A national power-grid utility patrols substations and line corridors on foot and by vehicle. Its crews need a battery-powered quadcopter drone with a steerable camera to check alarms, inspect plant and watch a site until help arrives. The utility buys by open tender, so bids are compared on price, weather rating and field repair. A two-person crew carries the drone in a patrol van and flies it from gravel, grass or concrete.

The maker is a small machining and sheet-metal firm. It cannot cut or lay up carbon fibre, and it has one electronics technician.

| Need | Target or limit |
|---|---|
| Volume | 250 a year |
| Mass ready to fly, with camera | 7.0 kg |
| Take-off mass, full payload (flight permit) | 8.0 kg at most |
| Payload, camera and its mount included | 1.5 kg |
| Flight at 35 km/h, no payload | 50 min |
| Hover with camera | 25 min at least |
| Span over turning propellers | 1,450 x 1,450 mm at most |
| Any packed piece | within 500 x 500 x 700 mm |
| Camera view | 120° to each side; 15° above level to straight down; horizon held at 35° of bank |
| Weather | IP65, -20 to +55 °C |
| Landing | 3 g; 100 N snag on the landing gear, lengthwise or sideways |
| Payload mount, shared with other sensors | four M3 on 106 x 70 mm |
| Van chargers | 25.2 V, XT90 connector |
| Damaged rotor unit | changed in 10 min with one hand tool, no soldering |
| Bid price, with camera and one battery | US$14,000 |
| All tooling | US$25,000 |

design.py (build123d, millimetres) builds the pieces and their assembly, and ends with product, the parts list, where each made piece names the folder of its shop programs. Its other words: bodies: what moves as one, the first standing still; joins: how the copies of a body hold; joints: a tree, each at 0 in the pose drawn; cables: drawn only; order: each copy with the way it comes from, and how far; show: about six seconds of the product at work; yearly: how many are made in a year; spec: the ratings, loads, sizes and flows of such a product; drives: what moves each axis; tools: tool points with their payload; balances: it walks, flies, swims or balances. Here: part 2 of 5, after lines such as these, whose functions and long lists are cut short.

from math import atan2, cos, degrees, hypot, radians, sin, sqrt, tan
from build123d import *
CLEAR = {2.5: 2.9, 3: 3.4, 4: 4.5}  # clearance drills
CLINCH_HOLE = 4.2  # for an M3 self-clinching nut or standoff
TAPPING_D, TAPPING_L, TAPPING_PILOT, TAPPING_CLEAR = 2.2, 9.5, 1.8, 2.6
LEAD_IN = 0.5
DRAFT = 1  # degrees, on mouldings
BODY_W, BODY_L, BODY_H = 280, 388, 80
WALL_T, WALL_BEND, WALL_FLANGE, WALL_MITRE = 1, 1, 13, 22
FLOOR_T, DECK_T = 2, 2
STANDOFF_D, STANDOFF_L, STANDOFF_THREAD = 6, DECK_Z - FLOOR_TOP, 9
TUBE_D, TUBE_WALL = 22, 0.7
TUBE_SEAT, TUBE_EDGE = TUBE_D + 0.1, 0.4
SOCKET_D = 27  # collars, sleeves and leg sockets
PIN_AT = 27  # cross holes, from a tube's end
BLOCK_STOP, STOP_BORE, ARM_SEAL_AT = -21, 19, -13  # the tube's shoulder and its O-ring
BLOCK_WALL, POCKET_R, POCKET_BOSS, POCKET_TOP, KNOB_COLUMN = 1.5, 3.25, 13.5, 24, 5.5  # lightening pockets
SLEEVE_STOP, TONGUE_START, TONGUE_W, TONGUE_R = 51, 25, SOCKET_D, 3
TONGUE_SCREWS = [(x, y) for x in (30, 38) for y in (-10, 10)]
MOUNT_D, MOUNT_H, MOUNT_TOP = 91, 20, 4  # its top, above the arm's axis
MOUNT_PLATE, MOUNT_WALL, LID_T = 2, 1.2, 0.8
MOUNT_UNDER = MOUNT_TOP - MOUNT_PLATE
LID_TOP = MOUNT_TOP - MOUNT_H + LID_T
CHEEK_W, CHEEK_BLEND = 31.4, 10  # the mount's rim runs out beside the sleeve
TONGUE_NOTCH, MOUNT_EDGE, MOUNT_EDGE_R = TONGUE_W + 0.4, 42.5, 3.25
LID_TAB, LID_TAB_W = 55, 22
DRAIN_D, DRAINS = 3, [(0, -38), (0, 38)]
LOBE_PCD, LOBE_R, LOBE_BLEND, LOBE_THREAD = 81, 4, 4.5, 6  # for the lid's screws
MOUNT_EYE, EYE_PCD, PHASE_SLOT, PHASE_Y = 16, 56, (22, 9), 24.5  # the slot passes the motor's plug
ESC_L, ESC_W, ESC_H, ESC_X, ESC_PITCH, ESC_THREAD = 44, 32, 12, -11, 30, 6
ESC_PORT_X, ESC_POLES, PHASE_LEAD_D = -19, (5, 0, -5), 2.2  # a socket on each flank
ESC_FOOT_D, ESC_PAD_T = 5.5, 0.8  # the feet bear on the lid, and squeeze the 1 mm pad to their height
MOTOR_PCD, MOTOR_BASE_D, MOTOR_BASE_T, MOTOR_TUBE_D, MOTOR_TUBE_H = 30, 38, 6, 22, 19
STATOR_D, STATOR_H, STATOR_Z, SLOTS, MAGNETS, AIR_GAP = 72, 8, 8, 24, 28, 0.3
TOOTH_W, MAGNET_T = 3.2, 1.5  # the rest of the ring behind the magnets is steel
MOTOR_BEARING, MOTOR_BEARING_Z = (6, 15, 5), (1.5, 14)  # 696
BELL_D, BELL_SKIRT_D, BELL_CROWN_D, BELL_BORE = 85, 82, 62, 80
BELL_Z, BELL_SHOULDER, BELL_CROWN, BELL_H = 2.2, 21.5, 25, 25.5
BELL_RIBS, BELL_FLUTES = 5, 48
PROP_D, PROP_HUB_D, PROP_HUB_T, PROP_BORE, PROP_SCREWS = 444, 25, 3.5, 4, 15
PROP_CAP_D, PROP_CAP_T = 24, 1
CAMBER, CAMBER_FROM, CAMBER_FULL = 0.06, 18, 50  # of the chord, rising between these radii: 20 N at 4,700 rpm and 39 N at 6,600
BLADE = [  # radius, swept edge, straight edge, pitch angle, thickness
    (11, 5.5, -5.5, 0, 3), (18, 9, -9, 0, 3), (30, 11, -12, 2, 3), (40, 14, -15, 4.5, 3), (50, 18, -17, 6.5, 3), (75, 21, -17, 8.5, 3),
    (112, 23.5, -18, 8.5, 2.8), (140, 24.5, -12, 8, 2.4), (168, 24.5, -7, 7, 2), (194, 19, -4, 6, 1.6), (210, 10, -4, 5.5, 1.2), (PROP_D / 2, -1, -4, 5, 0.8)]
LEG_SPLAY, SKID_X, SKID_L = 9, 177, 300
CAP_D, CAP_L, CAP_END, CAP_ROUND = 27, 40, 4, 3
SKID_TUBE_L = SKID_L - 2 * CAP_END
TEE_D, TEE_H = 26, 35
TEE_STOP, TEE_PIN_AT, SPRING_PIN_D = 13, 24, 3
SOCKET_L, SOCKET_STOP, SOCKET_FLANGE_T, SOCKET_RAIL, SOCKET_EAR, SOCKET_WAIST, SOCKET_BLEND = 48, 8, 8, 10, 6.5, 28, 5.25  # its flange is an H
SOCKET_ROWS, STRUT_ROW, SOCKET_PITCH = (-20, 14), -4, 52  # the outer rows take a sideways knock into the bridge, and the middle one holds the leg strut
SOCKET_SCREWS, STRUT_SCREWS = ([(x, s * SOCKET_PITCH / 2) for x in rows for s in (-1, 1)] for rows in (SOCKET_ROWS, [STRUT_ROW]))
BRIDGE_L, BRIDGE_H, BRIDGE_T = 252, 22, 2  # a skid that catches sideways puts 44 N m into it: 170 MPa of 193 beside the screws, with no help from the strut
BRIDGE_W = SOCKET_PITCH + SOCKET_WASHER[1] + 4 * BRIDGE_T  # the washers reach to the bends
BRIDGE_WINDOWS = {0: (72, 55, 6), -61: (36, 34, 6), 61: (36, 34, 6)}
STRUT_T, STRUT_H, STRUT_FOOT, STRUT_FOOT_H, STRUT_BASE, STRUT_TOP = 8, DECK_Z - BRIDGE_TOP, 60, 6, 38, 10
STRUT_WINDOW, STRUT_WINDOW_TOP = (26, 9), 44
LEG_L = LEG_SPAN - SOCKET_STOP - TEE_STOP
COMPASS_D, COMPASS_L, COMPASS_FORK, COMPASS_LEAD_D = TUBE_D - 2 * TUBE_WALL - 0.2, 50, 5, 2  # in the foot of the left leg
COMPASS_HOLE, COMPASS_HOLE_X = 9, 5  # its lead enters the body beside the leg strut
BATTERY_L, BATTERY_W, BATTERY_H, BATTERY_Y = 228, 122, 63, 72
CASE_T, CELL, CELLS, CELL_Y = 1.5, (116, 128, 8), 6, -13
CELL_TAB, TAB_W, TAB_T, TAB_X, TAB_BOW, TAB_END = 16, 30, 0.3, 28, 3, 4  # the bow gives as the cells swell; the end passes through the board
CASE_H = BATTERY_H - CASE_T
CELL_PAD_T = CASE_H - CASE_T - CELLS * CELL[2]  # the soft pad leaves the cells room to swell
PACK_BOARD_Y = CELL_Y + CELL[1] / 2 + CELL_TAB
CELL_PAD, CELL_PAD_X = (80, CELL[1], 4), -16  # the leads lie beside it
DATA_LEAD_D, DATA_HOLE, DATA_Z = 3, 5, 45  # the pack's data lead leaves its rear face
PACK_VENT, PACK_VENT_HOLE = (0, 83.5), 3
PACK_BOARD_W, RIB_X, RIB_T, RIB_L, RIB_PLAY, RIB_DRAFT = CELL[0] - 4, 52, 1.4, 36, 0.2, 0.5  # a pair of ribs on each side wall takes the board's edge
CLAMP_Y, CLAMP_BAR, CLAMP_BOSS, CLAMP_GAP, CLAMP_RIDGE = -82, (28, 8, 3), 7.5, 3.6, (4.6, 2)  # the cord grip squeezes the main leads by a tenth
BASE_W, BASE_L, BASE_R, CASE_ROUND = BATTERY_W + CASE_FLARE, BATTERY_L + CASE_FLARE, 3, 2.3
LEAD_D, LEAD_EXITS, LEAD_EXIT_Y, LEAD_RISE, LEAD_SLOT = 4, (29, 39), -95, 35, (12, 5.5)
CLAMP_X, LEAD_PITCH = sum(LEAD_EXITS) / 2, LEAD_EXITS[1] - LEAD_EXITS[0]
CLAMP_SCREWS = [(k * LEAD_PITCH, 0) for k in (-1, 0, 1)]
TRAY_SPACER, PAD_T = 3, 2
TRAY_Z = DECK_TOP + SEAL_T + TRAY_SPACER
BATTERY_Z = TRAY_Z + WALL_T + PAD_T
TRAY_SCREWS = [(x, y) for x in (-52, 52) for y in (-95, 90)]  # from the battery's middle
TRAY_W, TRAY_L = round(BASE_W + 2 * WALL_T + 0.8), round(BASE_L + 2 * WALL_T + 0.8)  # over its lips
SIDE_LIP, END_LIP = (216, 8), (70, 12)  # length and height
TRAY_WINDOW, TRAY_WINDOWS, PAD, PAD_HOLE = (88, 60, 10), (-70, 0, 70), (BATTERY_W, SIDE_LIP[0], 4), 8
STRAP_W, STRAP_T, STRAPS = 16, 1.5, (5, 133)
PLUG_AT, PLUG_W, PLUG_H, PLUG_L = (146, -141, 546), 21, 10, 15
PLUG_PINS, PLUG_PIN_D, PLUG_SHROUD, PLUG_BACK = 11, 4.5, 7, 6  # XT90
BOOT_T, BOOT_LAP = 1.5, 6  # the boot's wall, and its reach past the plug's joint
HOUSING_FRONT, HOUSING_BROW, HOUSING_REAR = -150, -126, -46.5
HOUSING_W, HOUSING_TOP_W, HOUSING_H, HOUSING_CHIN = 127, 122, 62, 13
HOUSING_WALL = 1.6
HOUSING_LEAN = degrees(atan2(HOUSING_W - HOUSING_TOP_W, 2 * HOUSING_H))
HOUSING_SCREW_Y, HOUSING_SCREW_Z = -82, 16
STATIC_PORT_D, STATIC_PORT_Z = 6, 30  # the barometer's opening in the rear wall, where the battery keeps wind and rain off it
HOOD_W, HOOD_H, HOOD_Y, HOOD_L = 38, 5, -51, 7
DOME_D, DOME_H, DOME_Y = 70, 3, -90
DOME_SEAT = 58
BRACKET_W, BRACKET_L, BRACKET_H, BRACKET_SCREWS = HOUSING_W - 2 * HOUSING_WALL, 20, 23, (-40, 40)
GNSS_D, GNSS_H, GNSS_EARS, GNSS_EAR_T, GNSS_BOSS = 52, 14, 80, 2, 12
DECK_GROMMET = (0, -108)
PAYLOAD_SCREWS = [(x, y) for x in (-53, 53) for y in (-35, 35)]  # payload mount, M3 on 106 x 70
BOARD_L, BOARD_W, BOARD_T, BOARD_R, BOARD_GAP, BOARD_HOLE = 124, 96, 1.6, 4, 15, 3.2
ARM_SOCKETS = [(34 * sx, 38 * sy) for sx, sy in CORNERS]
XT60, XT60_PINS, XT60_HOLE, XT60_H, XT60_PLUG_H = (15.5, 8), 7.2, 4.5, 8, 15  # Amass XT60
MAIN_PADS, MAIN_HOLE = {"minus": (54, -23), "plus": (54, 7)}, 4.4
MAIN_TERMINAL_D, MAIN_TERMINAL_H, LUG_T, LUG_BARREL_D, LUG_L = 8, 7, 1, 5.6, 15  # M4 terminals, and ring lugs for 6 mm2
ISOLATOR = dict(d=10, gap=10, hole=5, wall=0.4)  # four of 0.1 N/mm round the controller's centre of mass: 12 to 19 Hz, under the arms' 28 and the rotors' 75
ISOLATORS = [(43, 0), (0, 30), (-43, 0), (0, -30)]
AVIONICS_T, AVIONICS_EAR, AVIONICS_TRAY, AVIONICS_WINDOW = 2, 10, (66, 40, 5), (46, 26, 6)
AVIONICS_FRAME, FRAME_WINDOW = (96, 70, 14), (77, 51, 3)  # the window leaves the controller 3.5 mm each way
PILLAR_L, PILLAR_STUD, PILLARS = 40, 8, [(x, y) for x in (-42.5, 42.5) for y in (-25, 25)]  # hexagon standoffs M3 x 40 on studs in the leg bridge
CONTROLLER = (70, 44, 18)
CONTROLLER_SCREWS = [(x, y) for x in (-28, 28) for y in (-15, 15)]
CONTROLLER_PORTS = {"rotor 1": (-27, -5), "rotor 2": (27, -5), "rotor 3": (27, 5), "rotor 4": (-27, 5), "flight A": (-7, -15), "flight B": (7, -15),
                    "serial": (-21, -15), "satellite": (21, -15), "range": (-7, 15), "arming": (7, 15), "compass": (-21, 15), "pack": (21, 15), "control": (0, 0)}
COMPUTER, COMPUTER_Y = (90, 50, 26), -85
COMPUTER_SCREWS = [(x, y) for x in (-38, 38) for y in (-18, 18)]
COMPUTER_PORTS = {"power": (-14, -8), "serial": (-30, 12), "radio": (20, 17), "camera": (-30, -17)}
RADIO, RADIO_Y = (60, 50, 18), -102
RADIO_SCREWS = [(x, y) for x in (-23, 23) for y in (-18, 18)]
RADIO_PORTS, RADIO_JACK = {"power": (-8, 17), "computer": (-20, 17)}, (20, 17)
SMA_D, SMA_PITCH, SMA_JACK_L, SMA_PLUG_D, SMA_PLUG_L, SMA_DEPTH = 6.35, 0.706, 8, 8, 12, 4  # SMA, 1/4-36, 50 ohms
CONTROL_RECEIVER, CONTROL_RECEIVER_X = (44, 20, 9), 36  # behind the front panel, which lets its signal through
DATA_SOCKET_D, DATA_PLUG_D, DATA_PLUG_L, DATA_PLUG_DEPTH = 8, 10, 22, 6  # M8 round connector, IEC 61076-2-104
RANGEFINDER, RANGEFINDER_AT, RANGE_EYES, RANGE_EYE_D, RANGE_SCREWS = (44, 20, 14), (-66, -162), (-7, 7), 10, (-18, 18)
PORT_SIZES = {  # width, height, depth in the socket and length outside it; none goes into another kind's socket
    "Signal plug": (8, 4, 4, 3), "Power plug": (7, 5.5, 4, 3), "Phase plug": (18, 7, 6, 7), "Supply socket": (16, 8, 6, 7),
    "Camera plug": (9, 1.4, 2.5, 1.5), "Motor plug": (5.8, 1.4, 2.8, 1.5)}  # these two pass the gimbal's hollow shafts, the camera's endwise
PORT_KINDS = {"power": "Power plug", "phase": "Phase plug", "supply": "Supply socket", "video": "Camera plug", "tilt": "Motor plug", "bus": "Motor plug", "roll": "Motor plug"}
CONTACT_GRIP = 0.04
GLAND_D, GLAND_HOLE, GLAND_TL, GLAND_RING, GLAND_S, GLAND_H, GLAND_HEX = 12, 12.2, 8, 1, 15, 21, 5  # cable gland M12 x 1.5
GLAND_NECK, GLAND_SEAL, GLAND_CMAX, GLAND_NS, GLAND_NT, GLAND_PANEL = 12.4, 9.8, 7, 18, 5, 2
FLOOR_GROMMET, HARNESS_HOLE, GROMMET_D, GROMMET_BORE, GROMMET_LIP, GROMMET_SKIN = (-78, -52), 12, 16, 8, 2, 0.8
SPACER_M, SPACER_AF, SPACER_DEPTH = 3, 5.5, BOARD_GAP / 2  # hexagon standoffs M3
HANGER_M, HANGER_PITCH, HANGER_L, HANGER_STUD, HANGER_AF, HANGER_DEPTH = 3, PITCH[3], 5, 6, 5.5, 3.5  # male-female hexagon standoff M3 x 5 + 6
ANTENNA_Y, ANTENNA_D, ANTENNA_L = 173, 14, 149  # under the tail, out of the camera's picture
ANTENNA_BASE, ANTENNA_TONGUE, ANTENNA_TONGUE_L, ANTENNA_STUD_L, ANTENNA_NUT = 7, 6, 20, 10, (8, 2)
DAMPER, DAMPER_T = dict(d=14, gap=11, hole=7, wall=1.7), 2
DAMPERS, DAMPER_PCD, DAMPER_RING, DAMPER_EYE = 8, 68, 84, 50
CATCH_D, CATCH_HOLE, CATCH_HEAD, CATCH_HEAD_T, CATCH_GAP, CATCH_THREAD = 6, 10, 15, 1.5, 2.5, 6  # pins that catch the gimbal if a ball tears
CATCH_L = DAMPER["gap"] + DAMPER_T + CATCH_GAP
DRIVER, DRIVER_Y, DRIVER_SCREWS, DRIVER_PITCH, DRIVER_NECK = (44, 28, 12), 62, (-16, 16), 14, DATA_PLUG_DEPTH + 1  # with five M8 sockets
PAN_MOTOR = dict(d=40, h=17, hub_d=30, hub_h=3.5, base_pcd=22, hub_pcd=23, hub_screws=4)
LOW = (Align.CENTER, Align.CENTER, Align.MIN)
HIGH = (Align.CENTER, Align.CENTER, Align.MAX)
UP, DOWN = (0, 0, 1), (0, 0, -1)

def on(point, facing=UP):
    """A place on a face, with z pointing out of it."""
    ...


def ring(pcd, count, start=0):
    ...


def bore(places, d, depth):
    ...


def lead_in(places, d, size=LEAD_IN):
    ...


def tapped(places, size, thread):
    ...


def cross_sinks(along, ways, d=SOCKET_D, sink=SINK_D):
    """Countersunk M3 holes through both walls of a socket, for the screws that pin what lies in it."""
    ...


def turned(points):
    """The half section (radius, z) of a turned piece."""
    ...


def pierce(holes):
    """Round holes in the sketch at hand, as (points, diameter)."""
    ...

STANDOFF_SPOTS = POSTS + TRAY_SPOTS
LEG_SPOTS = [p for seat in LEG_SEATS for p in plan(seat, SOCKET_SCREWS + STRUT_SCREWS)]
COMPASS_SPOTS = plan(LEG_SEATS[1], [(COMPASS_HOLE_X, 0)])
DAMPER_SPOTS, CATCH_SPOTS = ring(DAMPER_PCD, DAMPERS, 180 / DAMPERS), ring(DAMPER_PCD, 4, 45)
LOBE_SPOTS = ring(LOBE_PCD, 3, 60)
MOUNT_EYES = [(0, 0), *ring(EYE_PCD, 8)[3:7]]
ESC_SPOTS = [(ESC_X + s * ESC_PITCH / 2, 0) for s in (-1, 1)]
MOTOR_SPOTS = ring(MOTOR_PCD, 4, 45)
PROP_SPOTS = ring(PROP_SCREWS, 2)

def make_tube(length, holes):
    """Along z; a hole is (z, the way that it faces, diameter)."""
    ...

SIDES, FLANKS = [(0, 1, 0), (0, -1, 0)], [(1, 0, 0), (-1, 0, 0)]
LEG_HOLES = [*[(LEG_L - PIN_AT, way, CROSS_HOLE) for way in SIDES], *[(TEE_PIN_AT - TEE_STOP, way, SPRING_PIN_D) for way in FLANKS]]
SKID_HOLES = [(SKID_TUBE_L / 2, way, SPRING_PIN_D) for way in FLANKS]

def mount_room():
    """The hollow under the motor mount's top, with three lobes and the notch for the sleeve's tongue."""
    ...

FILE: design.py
def mount_outline():
    with BuildSketch() as outline:
        Circle(MOUNT_D / 2)
        Rectangle(SLEEVE_STOP, CHEEK_W, align=(Align.MIN, Align.CENTER))
        fillet([v for v in outline.vertices() if 0 < v.X < MOUNT_D / 2 and abs(v.Y) > 1], CHEEK_BLEND)
    return outline.sketch


def mount_mouth():
    """Cut from the top between the cheeks, where the sleeve rises."""
    with BuildSketch() as mouth, Locations((MOUNT_EDGE, 0)):
        RectangleRounded(SOCKET_D, TONGUE_NOTCH, MOUNT_EDGE_R, align=(Align.MIN, Align.CENTER))
    return mouth.sketch


def make_motor_mount():
    with BuildPart() as mount:
        extrude(Pos(0, 0, LID_TOP) * mount_outline(), MOUNT_TOP - LID_TOP, UP)
        chamfer(mount.edges().group_by(Axis.Z)[-1], LEAD_IN)
        extrude(Pos(0, 0, MOUNT_UNDER) * mount_mouth(), MOUNT_PLATE, UP, mode=Mode.SUBTRACT)
        extrude(Pos(0, 0, LID_TOP) * mount_room(), MOUNT_UNDER - LID_TOP, UP, mode=Mode.SUBTRACT)
        with BuildSketch(Plane.XY.offset(MOUNT_UNDER)):
            with Locations(*MOUNT_EYES):
                Circle(MOUNT_EYE / 2)
            with Locations((0, PHASE_Y)):
                SlotOverall(*PHASE_SLOT)
            with Locations(*MOTOR_SPOTS):
                Circle(CLEAR[4] / 2)
            with Locations(*TONGUE_SCREWS):
                Circle(CLEAR[3] / 2)
        extrude(amount=MOUNT_PLATE, mode=Mode.SUBTRACT)
        tapped([on((x, y, LID_TOP), DOWN) for x, y in LOBE_SPOTS], 3, LOBE_THREAD)
    return mount.part


def make_mount_lid():
    with BuildPart() as lid:
        with BuildSketch():
            add(mount_outline())
            RectangleRounded(LID_TAB, LID_TAB_W, 3, align=(Align.MIN, Align.CENTER))
            pierce([(LOBE_SPOTS + ESC_SPOTS, CLEAR[3]), (DRAINS, DRAIN_D)])
        extrude(amount=LID_T)
    return lid.part


ESC_PORTS = {name: Location(Plane((ESC_PORT_X, s * ESC_W / 2, ESC_PAD_T + ESC_H / 2), (-s, 0, 0), (0, s, 0))) for name, s in (("phase", 1), ("supply", -1))}


def make_speed_controller():
    with BuildPart() as esc:
        with BuildSketch(Plane.XY.offset(ESC_PAD_T)), Locations((ESC_X, 0)):
            RectangleRounded(ESC_L, ESC_W, 3)
        extrude(amount=ESC_H)
        with Locations(*ESC_SPOTS):
            Cylinder(ESC_FOOT_D / 2, ESC_PAD_T, align=LOW)
        bore([on((x, y, 0), DOWN) for x, y in ESC_SPOTS], 3, ESC_THREAD)
        ports(ESC_PORTS)
    return esc.part


def make_thermal_pad():
    with BuildPart() as pad:
        with BuildSketch():
            with Locations((ESC_X, 0)):
                RectangleRounded(ESC_L, ESC_W, 3)
            pierce([(ESC_SPOTS, ESC_FOOT_D + 1)])
        extrude(amount=ESC_PAD_T)
    return pad.part


# The outrunner and its propeller

def make_motor_base():
    _, outside, width = MOTOR_BEARING
    with BuildPart() as base:
        Cylinder(MOTOR_BASE_D / 2, MOTOR_BASE_T, align=LOW)
        Cylinder(MOTOR_TUBE_D / 2, MOTOR_TUBE_H, align=LOW)
        bore([on((0, 0, MOTOR_TUBE_H))], outside - 2, MOTOR_TUBE_H)
        bore([on((0, 0, MOTOR_TUBE_H))], outside, width)
        bore([on((0, 0, 0), DOWN)], outside, MOTOR_BEARING_Z[0] + width)
        bore([on((x, y, 0), DOWN) for x, y in MOTOR_SPOTS], 4, MOTOR_BASE_T)
    return base.part


def make_motor_stator():
    r = STATOR_D / 2
    with BuildPart() as stator:
        with BuildSketch(Plane.XY.offset(STATOR_Z)):
            Circle(r)
            Circle(r - 1.2, mode=Mode.SUBTRACT)
            with PolarLocations(r, SLOTS, 180 / SLOTS):
                Rectangle(4, 1.8, mode=Mode.SUBTRACT)  # slot openings between the tooth tips
            with PolarLocations(r - 7, SLOTS):
                Rectangle(13, TOOTH_W)
            Circle(r - 12.5)
            with PolarLocations(17, 6):
                Circle(4, mode=Mode.SUBTRACT)
            Circle(MOTOR_TUBE_D / 2, mode=Mode.SUBTRACT)
        extrude(amount=STATOR_H)
    return stator.part


def make_motor_windings():
    r, head = STATOR_D / 2, 2.2
    with BuildPart() as windings:
        with PolarLocations(r - 6.8, SLOTS), Locations((0, 0, STATOR_Z + STATOR_H / 2)):
            Box(9.6, 6, STATOR_H + 2 * head)
            Box(9.6, TOOTH_W, STATOR_H, mode=Mode.SUBTRACT)
        with BuildSketch(Plane.XY.offset(STATOR_Z - head)):  # the links from coil to coil
            Circle(PHASE_Y + 2)
            Circle(PHASE_Y - 2, mode=Mode.SUBTRACT)
        extrude(amount=-1)
    return windings.part


def make_motor_magnets():
    r = STATOR_D / 2 + AIR_GAP
    with BuildPart() as magnets:
        with BuildSketch(Plane.XY.offset(STATOR_Z - 1)):
            Circle(BELL_BORE / 2)
            Circle(r, mode=Mode.SUBTRACT)
            with PolarLocations(r, MAGNETS):
                Rectangle(2 * MAGNET_T, 1.6, mode=Mode.SUBTRACT)
        extrude(amount=STATOR_H + 2)
    return magnets.part


def make_motor_bell():
    skirt, rim, inside, hub = BELL_SKIRT_D / 2, BELL_D / 2, BELL_BORE / 2, MOTOR_TUBE_H + 0.5
    side = lambda z: skirt + (rim - skirt) * (z - BELL_Z) / (BELL_SHOULDER - BELL_Z)
    levels = [BELL_Z + k * (BELL_SHOULDER - BELL_Z) / BELL_RIBS for k in range(1, BELL_RIBS)]
    grooves = [p for z in levels for p in ((side(z - 0.7), z - 0.7), (side(z) - 0.6, z), (side(z + 0.7), z + 0.7))]
    with BuildPart() as bell:
        revolve(turned([(inside, BELL_Z), (skirt, BELL_Z), *grooves, (rim, BELL_SHOULDER), (BELL_CROWN_D / 2, BELL_CROWN), (PROP_HUB_D / 2, BELL_CROWN), (PROP_HUB_D / 2, BELL_H),
                        (3, BELL_H), (3, MOTOR_TUBE_H), (4.3, MOTOR_TUBE_H), (4.3, hub), (11, hub), (13, BELL_CROWN - 1.5), (BELL_CROWN_D / 2, BELL_CROWN - 1.5), (inside, BELL_SHOULDER - 1)]))
        lean = degrees(atan2(rim - skirt, BELL_SHOULDER - BELL_Z))
        with PolarLocations(skirt, BELL_FLUTES), Locations(Location((0, 0, BELL_Z), (0, lean, 0)) * Rot(0, 0, 45)):
            Box(0.55, 0.55, 2 * (BELL_SHOULDER - BELL_Z) + 2, mode=Mode.SUBTRACT)
        bore([on((x, y, BELL_H)) for x, y in PROP_SPOTS], 3, BELL_H - hub)
    return bell.part


def make_motor_shaft():
    r, pilot, top = MOTOR_BEARING[0] / 2, PROP_BORE / 2 - 0.03, BELL_H + PROP_HUB_T - 0.3
    with BuildPart() as shaft:
        revolve(turned([(0, 0.2), (r, 0.2), (r, 0.8), (r - 0.4, 0.8), (r - 0.4, MOTOR_BEARING_Z[0]), (r, MOTOR_BEARING_Z[0]), (r, BELL_H), (pilot, BELL_H), (pilot, top - 0.4), (pilot - 0.4, top), (0, top)]))
    return shaft.part


def make_sleeve_ring(inside, outside, length):
    with BuildPart() as sleeve:
        Cylinder(outside / 2, length, align=LOW)
        Cylinder(inside / 2, length, align=LOW, mode=Mode.SUBTRACT)
    return sleeve.part


def make_motor_clip():
    return make_sleeve_ring(MOTOR_BEARING[0] - 0.8, 8.8, 0.7)


def make_inner_ring(bearing):
    inside, outside, width = bearing
    return make_sleeve_ring(inside, inside + 0.32 * (outside - inside), width)


def make_outer_ring(bearing):
    inside, outside, width = bearing
    return make_sleeve_ring(inside + 0.36 * (outside - inside), outside, width)


def make_propeller(hand):
    """hand 1 turns anticlockwise, seen from above; two of the four have the opposite twist so that their torques cancel"""
    with BuildPart() as propeller:
        for turn in (0, 180):
            for radius, *edges, pitch, thick in BLADE:
                lead, trail = edges[::hand]
                plane = Plane((radius, 0, PROP_HUB_T / 2), (0, cos(radians(pitch)), hand * sin(radians(pitch))), (1, 0, 0))
                arch = CAMBER * abs(trail - lead) * min(max((radius - CAMBER_FROM) / (CAMBER_FULL - CAMBER_FROM), 0), 1)
                at = lambda share, high: (lead + share * (trail - lead), high * thick + arch * (4 * share * (1 - share) - 0.5))
                with BuildSketch(Plane(Rot(0, 0, turn) * plane.location)):
                    with BuildLine():
                        Spline(at(0, 0), at(0.08, 0.33), at(0.35, 0.55), at(0.7, 0.38), at(1, 0))
                        Spline(at(1, 0), at(0.7, -0.25), at(0.35, -0.45), at(0.08, -0.3), at(0, 0))
                    make_face()
            loft()
        Cylinder(PROP_HUB_D / 2, PROP_HUB_T, align=LOW)
        bore([on((0, 0, PROP_HUB_T))], PROP_BORE, PROP_HUB_T)
        bore([on((x, y, PROP_HUB_T)) for x, y in PROP_SPOTS], 3.2, PROP_HUB_T)
    return propeller.part


def make_cap_plate():
    with BuildPart() as cap:
        with BuildSketch():
            Circle(PROP_CAP_D / 2)
            pierce([(PROP_SPOTS, CLEAR[3])])
        extrude(amount=PROP_CAP_T)
    return cap.part


# Landing gear

def make_leg_tube():
    return make_tube(LEG_L, LEG_HOLES)


def make_skid_tube():
    return make_tube(SKID_TUBE_L, SKID_HOLES)


def make_tee():
    """The skid passes through along y, and the leg stands in it along z."""
    with BuildPart() as tee:
        with BuildSketch(Plane.XZ):
            with BuildLine():
                RadiusArc((0, -TEE_D / 2), (TEE_D / 2, 0), -TEE_D / 2)
                Polyline((TEE_D / 2, 0), (TEE_D / 2, TEE_H), (0, TEE_H), (0, -TEE_D / 2))
            make_face()
        revolve()
        mouth = [on((0, 0, TEE_H))]
        bore(mouth, STOP_BORE, TEE_H)
        bore(mouth, TUBE_SEAT, TEE_H - TEE_STOP)
        lead_in(mouth, TUBE_SEAT)
        bore([on((0, TEE_D / 2, 0), (0, 1, 0))], TUBE_SEAT, TEE_D)
        bore([on((TEE_D / 2, 0, z), (1, 0, 0)) for z in (0, TEE_PIN_AT)], SPRING_PIN_D, TEE_D)
    return tee.part


def make_skid_cap():
    with BuildPart() as cap:
        Cylinder(CAP_D / 2, CAP_L, align=LOW)
        fillet(cap.edges().sort_by(Axis.Z)[-1], CAP_ROUND)
        bore([on((0, 0, 0), DOWN)], TUBE_D, CAP_L - CAP_END)
    return cap.part


SOCKET_SEAT = Rot(0, LEG_SPLAY, 0)  # the face that lies under the bottom plate


def socket_flange():
    waist, near, far = SOCKET_WAIST / 2, (SOCKET_PITCH - SOCKET_RAIL) / 2, (SOCKET_PITCH + SOCKET_RAIL) / 2
    inner, outer = SOCKET_ROWS[0] - SOCKET_EAR, SOCKET_ROWS[1] + SOCKET_EAR
    half = [(waist, near), (outer, near), (outer, far), (inner, far), (inner, near), (-waist, near)]
    with BuildSketch() as flange:
        Polygon(*half, *[(x, -y) for x, y in half[::-1]], align=None)
        for radius, corners in ((SOCKET_BLEND, half[::5]), (1, half[1::3]), (SOCKET_BLEND, half[2:4])):
            fillet([v for v in flange.vertices() if any(hypot(v.X - x, abs(v.Y) - y) < 0.01 for x, y in corners)], radius)
    return flange.sketch


def make_leg_socket():
    with BuildPart() as socket:
        extrude(Pos(0, 0, -SOCKET_FLANGE_T) * socket_flange(), 2 * SOCKET_FLANGE_T, UP)
        Cylinder(SOCKET_D / 2, SOCKET_L, align=HIGH)
        mouth = [on((0, 0, -SOCKET_L), DOWN)]
        bore(mouth, STOP_BORE, SOCKET_L + SOCKET_FLANGE_T)
        bore(mouth, TUBE_SEAT, SOCKET_L - SOCKET_STOP)
        lead_in(mouth, TUBE_SEAT)
        split(bisect_by=Plane(SOCKET_SEAT), keep=Keep.BOTTOM)
        bore([SOCKET_SEAT * Pos(x, y) for x, y in SOCKET_SCREWS + STRUT_SCREWS], 4, 2 * SOCKET_FLANGE_T)
        cross_sinks((0, 0, -SOCKET_STOP - PIN_AT), SIDES)
    return socket.part


def strut_outline():
    foot, base, top = STRUT_FOOT / 2, STRUT_BASE / 2, STRUT_TOP / 2
    half = [(foot, 0), (foot, STRUT_FOOT_H), (base, STRUT_FOOT_H), (top, STRUT_H)]
    with BuildSketch() as outline:
        Polygon(*half, *[(-y, z) for y, z in half[::-1]], align=None)
        fillet([v for v in outline.vertices() if abs(abs(v.X) - base) < 0.01], POCKET_R)
        with BuildSketch(mode=Mode.SUBTRACT) as window:
            half = [(STRUT_WINDOW[0] / 2, STRUT_FOOT_H), (STRUT_WINDOW[1] / 2, STRUT_WINDOW_TOP)]
            Polygon(*half, *[(-y, z) for y, z in half[::-1]], align=None)
            fillet(window.vertices(), POCKET_R)
    return outline.sketch


def make_leg_strut():
    """Stands over a leg socket, and takes a fore-and-aft knock on the skid up into the deck."""
    with BuildPart() as strut:
        extrude(Plane.YZ * strut_outline(), STRUT_T / 2, both=True)
        bore([on((0, s * SOCKET_PITCH / 2, STRUT_FOOT_H)) for s in (-1, 1)], CLEAR[4], STRUT_FOOT_H)
        tapped([on((0, 0, STRUT_H))], 3, STANDOFF_THREAD)
    return strut.part


def make_channel(length, width, height, holes=(), lean=0, t=WALL_T):
    """A U of sheet along x, standing on its web; its flanges lean inward, and its bends have the radius of its thickness."""
    flange = Location((width / 2, 0), lean)
    half = [tuple((flange * Pos(u, v)).position)[:2] for u, v in ((0, 0), (0, height), (-t, height), (-t, t * tan(radians(45 + lean / 2))))]
    with BuildPart() as channel:
        with BuildSketch(Plane.YZ) as section:
            Polygon(*half, *[(-y, z) for y, z in half[::-1]], align=None)
            fillet(section.vertices().group_by(Axis.Y)[1], t)
            fillet(section.vertices().group_by(Axis.Y)[0], 2 * t)
        extrude(amount=length / 2, both=True)
        for points, d in holes:
            bore([on((x, y, t)) for x, y in points], d, t)
    return channel.part


def make_bridge_channel():
    standoffs = [(x, y) for x, y in STANDOFF_SPOTS if abs(y) < BRIDGE_W / 2]
    channel = make_channel(BRIDGE_L, BRIDGE_W, BRIDGE_H, [(standoffs, STANDOFF_D + 1), (COMPASS_SPOTS, COMPASS_HOLE)], t=BRIDGE_T)
    with BuildPart() as bridge:
        add(channel)
        with BuildSketch():
            for x, window in BRIDGE_WINDOWS.items():
                with Locations((x, 0)):
                    RectangleRounded(*window)
        extrude(amount=BRIDGE_T, mode=Mode.SUBTRACT)
    return bridge.part


BRIDGE_HOLES = [(LEG_SPOTS, CLEAR[4]), (PILLARS, 3)]  # beside the bends, and so drilled after folding


def make_leg_bridge():
    channel = make_bridge_channel()
    with BuildPart() as bridge:
        add(channel)
        for points, d in BRIDGE_HOLES:
            bore([on((x, y, BRIDGE_T)) for x, y in points], d, BRIDGE_T)
    return bridge.part


def make_compass():
    """Its sensor lies at the top; its fork sits on the tee's pin, which sets its heading."""
    with BuildPart() as compass:
        with Locations((0, 0, -COMPASS_FORK)):
            Cylinder(COMPASS_D / 2, COMPASS_L, align=LOW)
        chamfer(compass.edges().filter_by(GeomType.CIRCLE), LEAD_IN)
        Box(TUBE_D, SPRING_PIN_D + 0.2, COMPASS_FORK, align=HIGH, mode=Mode.SUBTRACT)
    return compass.part


# On the deck

def tray_openings(hole):
    with BuildSketch() as openings:
        with Locations(*[(0, y) for y in TRAY_WINDOWS]):
            RectangleRounded(*TRAY_WINDOW)
        with Locations(*TRAY_SCREWS):
            Circle(hole / 2)
    return openings.sketch

def make_battery_tray():
    """Its four lips place the pack and stop it; the straps only hold it down."""
    sides, ends = Rot(0, 0, 90) * make_channel(SIDE_LIP[0], TRAY_W, SIDE_LIP[1]), make_channel(END_LIP[0], TRAY_L, END_LIP[1])
    with BuildPart() as tray:
        add([sides, ends])
        extrude(tray_openings(CLEAR[3]), WALL_T, mode=Mode.SUBTRACT)
    return tray.part


def make_battery_pad():
    with BuildPart() as pad:
        with BuildSketch():
            RectangleRounded(*PAD)
            add(tray_openings(PAD_HOLE), mode=Mode.SUBTRACT)
        extrude(amount=PAD_T)
    return pad.part


def make_battery_base():
    with BuildPart() as base:
        with BuildSketch():
            RectangleRounded(BASE_W, BASE_L, BASE_R)
            pierce([([PACK_VENT], PACK_VENT_HOLE)])
        extrude(amount=CASE_T)
    return base.part


def make_case_body(wall):
    """The battery case's outside, or the room within that wall."""
    with BuildPart() as shape:
        with BuildSketch():
            Rectangle(BASE_W - 2 * wall, BASE_L - 2 * wall)
        extrude(amount=CASE_H - wall, taper=DRAFT)
        fillet(shape.edges().filter_by(lambda e: 1 < e.center().Z < CASE_H - wall - 1), BASE_R - wall)
        fillet(shape.edges().group_by(Axis.Z)[-1], CASE_ROUND - wall)
    return shape.part


CLAMP_SEAT = Pos(CLAMP_X, CLAMP_Y, CASE_H - CASE_T - CLAMP_BOSS)


def make_case_moulding():
    """A hood that is bonded to the base; the leads pass a cord grip and leave its top through two slots, which are potted."""
    outside, room = make_case_body(0), make_case_body(CASE_T)
    with BuildPart() as hollow:  # with the ribs for the board and the bosses for the cord grip
        add(room)
        with BuildSketch(Plane.XY.offset(CASE_H - CASE_T)):
            with Locations(*[(s * (RIB_X + 10), PACK_BOARD_Y + (BOARD_T + side * (BOARD_T + RIB_PLAY + RIB_T)) / 2) for s in (-1, 1) for side in (-1, 1)]):
                Rectangle(20, RIB_T)
        extrude(amount=-RIB_L, taper=RIB_DRAFT, mode=Mode.SUBTRACT)
        with Locations(*[CLAMP_SEAT * Pos(x, y) for x, y in CLAMP_SCREWS]):
            Cone(TAPPING_D, TAPPING_D + CLAMP_BOSS * tan(radians(DRAFT)), CLAMP_BOSS, align=LOW, mode=Mode.SUBTRACT)
            Cone(TAPPING_PILOT / 2 + 0.05, TAPPING_PILOT / 2 - 0.05, CLAMP_BOSS, align=LOW)
    with BuildPart() as case:
        add(outside)
        add(hollow.part, mode=Mode.SUBTRACT)
        with BuildSketch(Plane.XY.offset(CASE_H)), Locations(*[(x, LEAD_EXIT_Y) for x in LEAD_EXITS]):
            SlotOverall(*LEAD_SLOT, rotation=90)
        extrude(amount=-CASE_T, mode=Mode.SUBTRACT)
    return case.part


DATA_EXIT = on((0, BASE_L / 2 - DATA_Z * tan(radians(DRAFT)), DATA_Z), (0, cos(radians(DRAFT)), sin(radians(DRAFT))))


def make_battery_case():
    moulding = make_case_moulding()
    with BuildPart() as case:
        add(moulding)
        bore([DATA_EXIT], DATA_HOLE, 2 * CASE_T)
    return case.part


def make_lead_clamp():
    """Screwed up against the case's bosses, it presses each main lead to the case's top with two ridges."""
    length, width, thickness = CLAMP_BAR
    with BuildPart() as clamp:
        with BuildSketch():
            RectangleRounded(length, width, 2)
            pierce([(CLAMP_SCREWS, TAPPING_CLEAR)])
        extrude(amount=-thickness)
        with GridLocations(LEAD_PITCH, width - CLAMP_RIDGE[1], 2, 2):
            Box(*CLAMP_RIDGE, CLAMP_BOSS - CLAMP_GAP, align=LOW)
        fillet(clamp.edges().group_by(Axis.Z)[-1].filter_by(Axis.X), 0.6)
    return clamp.part


def make_lead_potting():
    with BuildPart() as potting:
        with BuildSketch():
            SlotOverall(*LEAD_SLOT, rotation=90)
        extrude(amount=CASE_T / 2, both=True)
        Cylinder(LEAD_D / 2, 2 * LEAD_SLOT[0], rotation=(90 - LEAD_RISE, 0, 0), mode=Mode.SUBTRACT)
    return potting.part


def make_cell_pad():
    with BuildPart() as pad:
        with BuildSketch():
            RectangleRounded(*CELL_PAD)
        extrude(amount=CELL_PAD_T)
    return pad.part


def make_battery_cell():
    way = [(0, 0), (2, 0), (CELL_TAB / 2 - 1, TAB_BOW), (CELL_TAB - 4, 0), (CELL_TAB + TAB_END, 0)]
    with BuildPart() as cell:
        Box(*CELL, align=LOW)
        chamfer(cell.edges().filter_by(Axis.Y), 1.5)
        with BuildSketch(*[Plane.YZ.offset(s * TAB_X) for s in (-1, 1)]), Locations((CELL[1] / 2, (CELL[2] - TAB_T) / 2)):
            Polygon(*way, *[(y, z + TAB_T) for y, z in way[::-1]], align=None)
        extrude(amount=TAB_W / 2, both=True)
    return cell.part


def make_battery_board():
    """The tabs pass through its slots, and are soldered on its open face. Its sides slide between the case's ribs, and its foot is bedded in sealant on the base."""
    with BuildPart() as board:
        Box(PACK_BOARD_W, BOARD_T, CASE_H - CASE_T - 0.3, align=(Align.CENTER, Align.MIN, Align.MIN))
        with Locations(*[(s * TAB_X, 0, (k + 0.5) * CELL[2]) for s in (-1, 1) for k in range(CELLS)]):
            Box(TAB_W + 1, 2 * BOARD_T, TAB_T + 0.1, mode=Mode.SUBTRACT)
        with Locations(*[(x, BOARD_T, CELLS * CELL[2] + 5) for x in (-36, -12, 12, 36)]):
            Box(12, 2.3, 10, align=(Align.CENTER, Align.MIN, Align.CENTER))
    return board.part


def make_battery_strap():
    half = [(TRAY_W / 2, 0), (TRAY_W / 2, SIDE_LIP[1]), (BATTERY_W / 2, BATTERY_Z + BATTERY_H - TRAY_Z)]
    with BuildSketch(Plane.XZ) as held:
        Polygon(*half, *[(-x, z) for x, z in half[::-1]], align=None)
        fillet(held.vertices().group_by(Axis.Y)[-1], CASE_ROUND)
        fillet(held.vertices().group_by(Axis.Y)[0], WALL_BEND + WALL_T)
    with BuildPart() as strap:
        extrude(offset(held.sketch, STRAP_T, mode=Mode.PRIVATE), STRAP_W / 2, both=True)
        extrude(held.sketch, STRAP_W / 2, both=True, mode=Mode.SUBTRACT)
    return strap.part


def keyed_outline(width, height, less=0):
    """An XT connector's section: two cut corners mark the minus pole, and let it mate one way only."""
    with BuildSketch() as outline:
        Rectangle(width - less, height - less)
        chamfer(outline.vertices().group_by(Axis.X)[-1], 2.5 - 0.3 * less)
    return outline.sketch


PLUG_POLES = [on((PLUG_L + PLUG_SHROUD, s * PLUG_PINS / 2, 0), (1, 0, 0)) for s in (-1, 1)]


def make_battery_socket():
    """The female half, on the pack's leads: its live contacts lie sunk in its nose"""
    with BuildPart() as socket:
        extrude(Plane.YZ * keyed_outline(PLUG_W, PLUG_H), PLUG_L)
        extrude(Plane.YZ.offset(PLUG_L) * keyed_outline(PLUG_W, PLUG_H, 2 - CONTACT_GRIP), PLUG_SHROUD)
        bore(PLUG_POLES, PLUG_PIN_D, PLUG_SHROUD)
    return socket.part


def make_battery_plug():  # the male half, on the aircraft's leads, which are potted where they enter it and leave toward the tail: its pins are dead when it is pulled
    with BuildPart() as plug:
        extrude(Plane.YZ.offset(PLUG_L) * keyed_outline(PLUG_W, PLUG_H), PLUG_SHROUD + PLUG_BACK)
        extrude(Plane.YZ.offset(PLUG_L) * keyed_outline(PLUG_W, PLUG_H, 2), PLUG_SHROUD, mode=Mode.SUBTRACT)
        with Locations(*PLUG_POLES):
            Cylinder(PLUG_PIN_D / 2, PLUG_SHROUD - 1, align=HIGH)
    return plug.part


def make_battery_boot():
    """Threaded on the pack's leads, and stretched over the closed plug. It is drawn as it sits; its mould is 5% smaller."""
    with BuildPart() as boot:
        extrude(Plane.YZ.offset(-BOOT_T) * keyed_outline(PLUG_W, PLUG_H, -2 * BOOT_T), BOOT_T + PLUG_L + BOOT_LAP)
        extrude(Plane.YZ * keyed_outline(PLUG_W, PLUG_H), PLUG_L + BOOT_LAP, mode=Mode.SUBTRACT)
        bore([on((0, s * PLUG_PINS / 2, 0), (1, 0, 0)) for s in (-1, 1)], LEAD_D, BOOT_T)
    return boot.part


def make_housing_body(wall):
    """The antenna housing's outside, or the room within that wall, with the hood behind the dome."""
    rake, slope = atan2(HOUSING_BROW - HOUSING_FRONT, HOUSING_H - HOUSING_CHIN), tan(radians(DRAFT))
    top, half, taper = HOUSING_H - wall, HOUSING_W / 2 - wall, (HOUSING_W - HOUSING_TOP_W) / 2
    with BuildPart(mode=Mode.PRIVATE) as hood:
        with BuildSketch(Plane.XZ.offset(-HOOD_Y)):
            with BuildLine():
                ThreePointArc((-HOOD_W / 2, top - 0.5), (0, top + HOOD_H), (HOOD_W / 2, top - 0.5))
                Line((HOOD_W / 2, top - 0.5), (-HOOD_W / 2, top - 0.5))
            make_face()
        extrude(amount=HOOD_L, both=True)
        with BuildSketch(Plane.XY.offset(top - 0.5)), Locations((0, HOOD_Y)):
            Rectangle(2 * HOOD_W, HOOD_L - 2 * wall)
        extrude(amount=2 * HOOD_H, taper=3 * DRAFT, mode=Mode.INTERSECT)
    with BuildPart() as shape:
        with BuildSketch(Plane.YZ):
            Polygon((HOUSING_FRONT + wall - HOUSING_CHIN * slope, 0), (HOUSING_REAR - wall + top * slope, 0), (HOUSING_REAR - wall, top),
                    (HOUSING_BROW + wall * (1 / cos(rake) - tan(rake)), top), (HOUSING_FRONT + wall, HOUSING_CHIN - wall * tan(rake / 2)), align=None)
        extrude(amount=HOUSING_W, both=True)
        with BuildSketch(Plane.XZ):
            Polygon((-half, 0), (half, 0), (half - taper, HOUSING_H), (taper - half, HOUSING_H), align=None)
        extrude(amount=BODY_L, mode=Mode.INTERSECT)
        fillet(shape.edges().filter_by(lambda e: e.center().Z > 1), 0.8 if wall else 1.5)
        add(hood.part)
    return shape.part


HOUSING_SCREWS = [Rot(0, 0, turn) * Location((HOUSING_W / 2, 0, 0), (0, -HOUSING_LEAN, 0)) * on((0, 0, HOUSING_SCREW_Z), (1, 0, 0)) for turn in (0, 180)]
STATIC_PORT = on((0, HOUSING_REAR + (HOUSING_H - STATIC_PORT_Z) * tan(radians(DRAFT)), STATIC_PORT_Z), (0, cos(radians(DRAFT)), sin(radians(DRAFT))))


def make_housing_moulding():
    outside, room = make_housing_body(0), make_housing_body(HOUSING_WALL)
    bosses = [(s * GNSS_EARS / 2, DOME_Y, HOUSING_H - GNSS_BOSS) for s in (-1, 1)]
    with BuildPart() as housing:
        add(outside)
        add(room, mode=Mode.SUBTRACT)
        with Locations(*bosses):
            Cone(TAPPING_D, TAPPING_D + GNSS_BOSS * tan(radians(DRAFT)), GNSS_BOSS - 1, align=LOW)
            depth = GNSS_BOSS - HOUSING_WALL
            Cone(TAPPING_PILOT / 2 + 0.05, TAPPING_PILOT / 2 - 0.06, depth, align=LOW, mode=Mode.SUBTRACT)
        bore([on((0, DOME_Y, HOUSING_H))], DOME_SEAT, HOUSING_WALL + 1)
    return housing.part


def make_antenna_housing():
    moulding = make_housing_moulding()
    with BuildPart() as housing:
        add(moulding)
        bore([Pos(0, HOUSING_SCREW_Y) * place for place in HOUSING_SCREWS], CLEAR[3], 2 * HOUSING_WALL)
        bore([STATIC_PORT], STATIC_PORT_D, 2 * HOUSING_WALL)
    return housing.part


def make_dome():
    r, spigot = DOME_D / 2, DOME_SEAT / 2 - 0.25
    with BuildPart() as dome:
        revolve(turned([(0, DOME_H), (0, DOME_H - HOUSING_WALL), (spigot - 2, DOME_H - HOUSING_WALL), (spigot - 2, -2), (spigot, -2), (spigot, 0), (r, 0), (r, DOME_H)]))
        fillet(dome.edges().group_by(Axis.Z)[-1], 1.5)
    return dome.part


def make_housing_bracket():
    channel = make_channel(BRACKET_L, BRACKET_W, BRACKET_H, [([(0, x) for x in BRACKET_SCREWS], CLINCH_HOLE)], HOUSING_LEAN)
    with BuildPart() as bracket:
        add(channel)
        bore([Rot(0, 0, 90) * place for place in HOUSING_SCREWS], CLINCH_HOLE, 2 * HOUSING_WALL)
    return bracket.part


# Avionics

def plug_kind(port):
    return PORT_KINDS.get(port, "Signal plug")


def port_outline(kind, more=0):
    """A keyed plug's section."""
    width, height, _, _ = PORT_SIZES[kind]
    with BuildSketch() as outline:
        Rectangle(width + more, height + more)
        chamfer(outline.vertices().group_by(Axis.Y)[-1], min(1, height / 3))
    return outline.sketch


def ports(places):
    for name, place in places.items():
        extrude(place * port_outline(plug_kind(name)), -PORT_SIZES[plug_kind(name)][2], mode=Mode.SUBTRACT)


def make_plug(kind):
    _, _, depth, proud = PORT_SIZES[kind]
    with BuildPart() as plug:
        extrude(Pos(0, 0, -depth) * port_outline(kind, CONTACT_GRIP), depth + proud)
    return plug.part


def make_unit(size, screws, sockets, fins=()):
    """A cased board: tapped M3 from below, with its sockets and cooling grooves on top."""
    length, width, height = size
    with BuildPart() as unit:
        with BuildSketch():
            RectangleRounded(length, width, 3)
        extrude(amount=height)
        chamfer(unit.edges().group_by(Axis.Z)[-1], 1)
        if screws:
            bore([on((x, y, 0), DOWN) for x, y in screws], 3, 6)
        ports({name: Pos(x, y, height) for name, (x, y) in sockets.items()})
        if fins:
            with Locations(*[(x, -6, height) for x in fins]):
                Box(3, width - 20, 8, align=HIGH, mode=Mode.SUBTRACT)
    return unit.part


def make_flight_controller():
    return make_unit(CONTROLLER, CONTROLLER_SCREWS, CONTROLLER_PORTS)


def make_mission_computer():
    return make_unit(COMPUTER, COMPUTER_SCREWS, COMPUTER_PORTS, range(0, 40, 6))


def make_radio():
    case = make_unit(RADIO, RADIO_SCREWS, RADIO_PORTS, range(4, 26, 6))
    with BuildPart() as radio:
        add(case)
        with Locations((*RADIO_JACK, RADIO[2])):
            Cylinder(SMA_D / 2, SMA_JACK_L, align=LOW)
    return radio.part


def make_screw_plug(d, length, thread, depth):  # a round plug whose knurled nut goes on by hand
    with BuildPart() as plug:
        revolve(turned([(thread / 2, -depth), (d / 2, -depth), (d / 2, depth), (d / 4, depth + 1), (d / 4, length - depth), (0, length - depth), (0, 0), (thread / 2, 0)]))
    return plug.part


def make_data_socket():
    r = DATA_SOCKET_D / 2
    with BuildPart() as socket:
        revolve(turned([(0, -8), (r, -8), (r, 0), (r + 2, 0), (r + 2, 2), (r, 2), (r, DATA_PLUG_DEPTH + 3), (0, DATA_PLUG_DEPTH + 3)]))
    return socket.part


def make_control_receiver():
    return make_unit(CONTROL_RECEIVER, [], {"signal": (0, 0)})


def make_rangefinder():
    case = make_unit(RANGEFINDER, [(x, 0) for x in RANGE_SCREWS], {"signal": (0, 0)})
    with BuildPart() as finder:
        add(case)
        with Locations(*[(x, 0, 0) for x in RANGE_EYES]):
            Cylinder(RANGE_EYE_D / 2, FLOOR_T, align=HIGH)
    return finder.part


def make_satellite_receiver():
    with BuildPart() as receiver:
        with Locations((0, 0, -GNSS_H / 2)):
            Cylinder(GNSS_D / 2, GNSS_H, align=LOW)
        fillet(receiver.edges().sort_by(Axis.Z)[-1], 4)
        with BuildSketch():
            SlotCenterToCenter(GNSS_EARS, 10)
            pierce([(ring(GNSS_EARS, 2), TAPPING_CLEAR)])
        extrude(amount=-GNSS_EAR_T)
        ports({"signal": Location((0, DECK_GROMMET[1] - DOME_Y, -GNSS_H / 2), (180, 0, 0))})
    return receiver.part


def make_avionics_tray():  # it carries the flight controller, and hangs by its four ears on the isolators
    with BuildPart() as tray:
        with BuildSketch() as outline:
            RectangleRounded(*AVIONICS_TRAY)
            for ear in ISOLATORS[:2]:
                SlotCenterPoint((0, 0), ear, AVIONICS_EAR)
            fillet([v for v in outline.vertices() if abs(abs(v.X) - AVIONICS_TRAY[0] / 2) + abs(abs(v.Y) - AVIONICS_EAR / 2) < 0.01
                    or abs(abs(v.X) - AVIONICS_EAR / 2) + abs(abs(v.Y) - AVIONICS_TRAY[1] / 2) < 0.01], 3)
            RectangleRounded(*AVIONICS_WINDOW, mode=Mode.SUBTRACT)
            pierce([(ISOLATORS, ISOLATOR["hole"]), (CONTROLLER_SCREWS, CLEAR[3])])
        extrude(amount=AVIONICS_T)
    return tray.part


def make_avionics_frame():  # it stands on four pillars round the flight controller, and holds the isolators' tops
    with BuildPart() as frame:
        with BuildSketch():
            RectangleRounded(*AVIONICS_FRAME)
            RectangleRounded(*FRAME_WINDOW, mode=Mode.SUBTRACT)
            pierce([(ISOLATORS, ISOLATOR["hole"]), (PILLARS, CLEAR[3])])
        extrude(amount=AVIONICS_T)
    return frame.part


def make_power_board():
    with BuildPart() as board:
        with BuildSketch():
            RectangleRounded(BOARD_L, BOARD_W, BOARD_R)
            pierce([(PAYLOAD_SCREWS, BOARD_HOLE), (MAIN_PADS.values(), MAIN_HOLE), ([(x + s * XT60_PINS / 2, y) for x, y in ARM_SOCKETS for s in (-1, 1)], XT60_HOLE)])
        extrude(amount=BOARD_T)
    return board.part


def make_main_terminal():
    with BuildPart() as terminal:
        Cylinder(MAIN_TERMINAL_D / 2, MAIN_TERMINAL_H, align=LOW)
        Cylinder(MAIN_HOLE / 2 - 0.1, BOARD_T + 1, align=HIGH)
        bore([on((0, 0, MAIN_TERMINAL_H))], 4, MAIN_TERMINAL_H - 0.5)
    return terminal.part


def make_ring_lug():
    with BuildPart() as lug:
        with BuildSketch():
            Circle(MAIN_TERMINAL_D / 2)
            Rectangle(LUG_L / 2 + 1, LUG_BARREL_D - 1, align=(Align.MIN, Align.CENTER))
            Circle(CLEAR[4] / 2, mode=Mode.SUBTRACT)
        extrude(amount=LUG_T)
        with BuildSketch(Plane.YZ.offset(LUG_L / 2)), Locations((0, LUG_BARREL_D / 2 - 0.2)):
            Circle(LUG_BARREL_D / 2)
            Circle(LEAD_D / 2, mode=Mode.SUBTRACT)
        extrude(amount=LUG_L / 2)
    return lug.part


def make_arm_socket():  # XT60 female
    with BuildPart() as socket:
        extrude(keyed_outline(*XT60), XT60_H)
        extrude(keyed_outline(*XT60, 2 - CONTACT_GRIP), XT60_H + 7)
        with Locations(*ring(XT60_PINS, 2)):
            Cylinder(XT60_HOLE / 2 - 0.15, BOARD_T + 2, align=HIGH)
    return socket.part


def make_arm_plug():  # XT60 male
    with BuildPart() as plug:
        extrude(keyed_outline(*XT60), XT60_PLUG_H)
        extrude(keyed_outline(*XT60, 2), 7, mode=Mode.SUBTRACT)
    return plug.part


def make_arming_button():
    with BuildPart() as button:
        revolve(turned([(0, -18), (5, -18), (5, -12), (6, -12), (6, 0), (7, 0), (7, 0.7), (6.2, 1.5), (4.5, 1.5), (4.5, 1.8), (0, 1.8)]))
        with Locations((-2.5, 0, -18), (2.5, 0, -18)):
            Box(0.5, 2.2, 5, align=HIGH)
    return button.part


def make_nut(size, flats, height):
    with BuildPart() as nut:
        with BuildSketch():
            RegularPolygon(flats / 2, 6, major_radius=False)
            Circle(size / 2, mode=Mode.SUBTRACT)
        extrude(amount=height)
    return nut.part


def make_vent():
    with BuildPart() as vent:
        Cylinder(7, 0.3, align=LOW)
    return vent.part


def make_grommet(panel, holes):
    """Closed by a skin that is pierced for its cables; holes are (points, diameter)."""
    r, b, lip, under = HARNESS_HOLE / 2, GROMMET_BORE / 2, GROMMET_D / 2, -panel - GROMMET_LIP
    with BuildPart() as grommet:
        revolve(turned([(0, GROMMET_LIP), (0, GROMMET_LIP - GROMMET_SKIN), (b, GROMMET_LIP - GROMMET_SKIN), (b, under), (r, under), (lip - 1, -panel), (r, -panel), (r, 0), (lip, 0), (lip - 1, GROMMET_LIP)]))
        for points, d in holes:
            bore([on((x, y, GROMMET_LIP)) for x, y in points], d, GROMMET_SKIN)
    return grommet.part


def gland_helper(s, z, h):
    with BuildPart() as hexagon:
        with Locations((0, 0, z)):
            Cylinder(0.578 * s, h, align=(Align.CENTER, Align.CENTER, Align.MIN))
        chamfer(hexagon.faces().sort_by(Axis.Z)[-1].edges(), 0.05 * s)
        with BuildSketch(Plane.XY.offset(z)):
            RegularPolygon(s / 2, 6, major_radius=False)
        extrude(amount=h, mode=Mode.INTERSECT)
    return hexagon.part


def make_gland_body():
    r, top, end = GLAND_D / 2, 0.66 * GLAND_H, GLAND_RING - GLAND_TL
    with BuildPart() as body:
        add(gland_helper(GLAND_S, GLAND_RING, GLAND_HEX - GLAND_RING))
        with BuildSketch(Plane.XZ):  # entry thread below, neck for the dome nut above
            Polygon((0, end), (r - 0.7, end), (r, end + 0.7), (r, GLAND_RING + 0.5), (GLAND_NECK / 2, GLAND_RING + 0.5), (GLAND_NECK / 2, top), (0, top), align=None)
        revolve(axis=Axis.Z)
        with BuildSketch(Plane.XZ):  # cable bore, and the pocket of the seal
            Polygon((0, -GLAND_TL - 1), (GLAND_CMAX / 2 + 0.4, -GLAND_TL - 1), (GLAND_CMAX / 2 + 0.4, GLAND_HEX), (GLAND_SEAL / 2, GLAND_HEX), (GLAND_SEAL / 2, top + 1), (0, top + 1), align=None)
        revolve(axis=Axis.Z, mode=Mode.SUBTRACT)
    return body.part


def make_gland_seal():
    with BuildPart() as seal:
        with BuildSketch(Plane.XZ):
            Polygon((GLAND_CMAX / 2, GLAND_HEX), (GLAND_SEAL / 2 - 0.05, GLAND_HEX), (GLAND_SEAL / 2 - 0.05, 0.7 * GLAND_H), (GLAND_CMAX / 2 + 0.6, 0.93 * GLAND_H), (GLAND_CMAX / 2, 0.93 * GLAND_H), align=None)
        revolve(axis=Axis.Z)
        with BuildSketch():  # the sealing ring under the hexagon
            Circle(GLAND_S / 2)
            Circle(GLAND_D / 2 + 0.1, mode=Mode.SUBTRACT)
        extrude(amount=GLAND_RING)
    return seal.part


def make_gland_dome_nut():
    low, mouth = GLAND_HEX + 1, GLAND_CMAX / 2 + 0.7
    with BuildPart() as nut:
        add(gland_helper(GLAND_S, low, 0.64 * GLAND_H - low))
        with BuildSketch(Plane.XZ):  # the rounded dome
            with BuildLine():
                Polyline((0, low), (0.48 * GLAND_S, low), (0.48 * GLAND_S, 0.7 * GLAND_H))
                RadiusArc((0.48 * GLAND_S, 0.7 * GLAND_H), (mouth + 0.5, GLAND_H), -0.42 * GLAND_S)
                Polyline((mouth + 0.5, GLAND_H), (0, GLAND_H), (0, low))
            make_face()
        revolve(axis=Axis.Z)
        with BuildSketch(Plane.XZ):  # thread, then the cone that squeezes the seal
            Polygon((0, low - 1), (GLAND_NECK / 2 + 0.05, low - 1), (GLAND_NECK / 2 + 0.05, 0.67 * GLAND_H), (GLAND_SEAL / 2, 0.7 * GLAND_H + 0.1), (mouth, 0.93 * GLAND_H), (mouth, GLAND_H + 1), (0, GLAND_H + 1), align=None)
        revolve(axis=Axis.Z, mode=Mode.SUBTRACT)
    return nut.part


def make_gland_locknut():
    with BuildPart() as nut:
        add(gland_helper(GLAND_NS, GLAND_PANEL, GLAND_NT), rotation=(180, 0, 0))
        Cylinder(GLAND_D / 2 + 0.05, 4 * GLAND_H, mode=Mode.SUBTRACT)
    return nut.part


def make_hanger_standoff():
    up, down = (Align.CENTER, Align.CENTER, Align.MIN), (Align.CENTER, Align.CENTER, Align.MAX)
    with BuildPart() as standoff:
        Cylinder(0.59 * HANGER_AF, HANGER_L, align=up)
        chamfer(standoff.edges().filter_by(GeomType.CIRCLE), 0.08 * HANGER_AF)  # turned ends, which cut the hexagon's corners
        with BuildSketch():
            RegularPolygon(HANGER_AF / 2, 6, major_radius=False, rotation=30)
        extrude(amount=HANGER_L, mode=Mode.INTERSECT)
        with Locations((0, 0, HANGER_L)):
            Cylinder(HANGER_M / 2, HANGER_DEPTH, align=down, mode=Mode.SUBTRACT)  # female thread, at its major diameter
        Cylinder(HANGER_M / 2 - 0.65 * HANGER_PITCH, 1.5 * HANGER_PITCH, align=down)  # undercut
        with Locations((0, 0, -1.5 * HANGER_PITCH)):
            Cylinder(HANGER_M / 2, HANGER_STUD - 1.5 * HANGER_PITCH, align=down)  # stud
        chamfer(standoff.edges().group_by(Axis.Z)[0], 0.6 * HANGER_PITCH)
    return standoff.part


def make_spacer_standoff(length):
    up = (Align.CENTER, Align.CENTER, Align.MIN)
    with BuildPart() as standoff:
        Cylinder(0.59 * SPACER_AF, length, align=up)
        chamfer(standoff.edges().filter_by(GeomType.CIRCLE), 0.08 * SPACER_AF)  # turned ends, which cut the hexagon's corners
        with BuildSketch():
            RegularPolygon(SPACER_AF / 2, 6, major_radius=False, rotation=30)
        extrude(amount=length, mode=Mode.INTERSECT)
        with Locations((0, 0, 0), (0, 0, length - SPACER_DEPTH)):
            Cylinder(SPACER_M / 2, SPACER_DEPTH, align=up, mode=Mode.SUBTRACT)  # threads, at their major diameter
    return standoff.part


def make_antenna_base():
    with BuildPart() as base:
        Cylinder(ANTENNA_D / 2, ANTENNA_BASE + ANTENNA_TONGUE_L, align=HIGH)
        with Locations(*[(s * (ANTENNA_TONGUE + ANTENNA_D) / 2, 0, -ANTENNA_BASE) for s in (-1, 1)]):
            Box(ANTENNA_D, ANTENNA_D + 1, ANTENNA_TONGUE_L, align=HIGH, mode=Mode.SUBTRACT)
        Cylinder(SMA_D / 2, ANTENNA_STUD_L, align=LOW)
    return base.part


def make_antenna_rod():
    with BuildPart() as rod:
        with Locations((0, 0, -ANTENNA_BASE)):
            Cylinder(ANTENNA_D / 2, ANTENNA_L - ANTENNA_BASE, align=HIGH)
            fillet(rod.edges().sort_by(Axis.Z)[0], 1)
            Box(ANTENNA_TONGUE, ANTENNA_D + 1, ANTENNA_TONGUE_L, align=HIGH, mode=Mode.SUBTRACT)
    return rod.part


# Gimbal

def make_upper_damper_plate():
    with BuildPart() as plate:
        with BuildSketch() as outline:
            Circle(DAMPER_RING / 2)
            for x, y in PAYLOAD_SCREWS:
                SlotCenterPoint((0.7 * x, 0.7 * y), (x, y), 13)
            fillet([v for v in outline.vertices() if abs(hypot(v.X, v.Y) - DAMPER_RING / 2) < 0.01 and abs(v.Y) > 1], 6)
            pierce([([(0, 0)], DAMPER_EYE), (DAMPER_SPOTS, DAMPER["hole"]), (PAYLOAD_SCREWS + CATCH_SPOTS, CLEAR[3])])
        extrude(amount=DAMPER_T)
    return plate.part


def make_lower_damper_plate():
    with BuildPart() as plate:
        with BuildSketch() as outline:
            Circle(DAMPER_RING / 2)
            RectangleRounded(DRIVER[0], DRIVER_Y + DRIVER[1] / 2, 4, align=(Align.CENTER, Align.MIN))
            fillet([v for v in outline.vertices() if abs(hypot(v.X, v.Y) - DAMPER_RING / 2) < 0.01 and v.Y > 1], 6)
            pierce([([(0, 0)], 10), (DAMPER_SPOTS, DAMPER["hole"]), (CATCH_SPOTS, CATCH_HOLE),
                    (ring(PAN_MOTOR["base_pcd"], 4, 45), CLEAR[2.5]), ([(x, DRIVER_Y) for x in DRIVER_SCREWS], CLEAR[3])])
        extrude(amount=DAMPER_T)
    return plate.part


def make_damper_ball(d, gap, hole, wall):
    neck, top = hole / 2, gap + DAMPER_T
    collar, way = neck + 1.5, neck - min(wall, 1.5)
    with BuildPart() as ball:
        with BuildSketch(Plane.XZ):
            with BuildLine():
                Polyline((neck + 1, 0), (neck, 0), (neck, -DAMPER_T), (collar, -DAMPER_T), (collar - 1, -DAMPER_T - 1.5), (way, -DAMPER_T - 1.5), (way, 1))
                ThreePointArc((way, 1), (d / 2 - wall, gap / 2), (way, gap - 1))
                Polyline((way, gap - 1), (way, top + 1.5), (collar - 1, top + 1.5), (collar, top), (neck, top), (neck, gap), (neck + 1, gap))
                ThreePointArc((neck + 1, gap), (d / 2, gap / 2), (neck + 1, 0))
            make_face()
        revolve()
    return ball.part


def make_catch_pin():
    """Hangs from the upper damper plate, and passes the lower one without touching it."""
    r, head = CATCH_D / 2, CATCH_HEAD / 2
    with BuildPart() as pin:
        revolve(turned([(0, 0), (r, 0), (r, -CATCH_L), (head, -CATCH_L), (head, -CATCH_L - CATCH_HEAD_T), (0, -CATCH_L - CATCH_HEAD_T)]))
        tapped([on((0, 0, 0))], 3, CATCH_THREAD)
    return pin.part


DRIVER_PORTS = {**{name: on((s * DRIVER[0] / 2, side * DRIVER_PITCH / 2, DRIVER[2] / 2), (s, 0, 0))
                   for name, s, side in (("power", -1, -1), ("data", -1, 1), ("harness", 1, -1), ("video", 1, 1))},
                "pan": on((0, DRIVER[1] / 2, DRIVER[2] / 2), (0, 1, 0))}


def make_gimbal_driver():
    case = make_unit(DRIVER, [(x, 0) for x in DRIVER_SCREWS], {})
    with BuildPart() as driver:
        add(case)
        with Locations(*DRIVER_PORTS.values()):
            Cylinder(DATA_SOCKET_D / 2, DRIVER_NECK, align=LOW)
    return driver.part
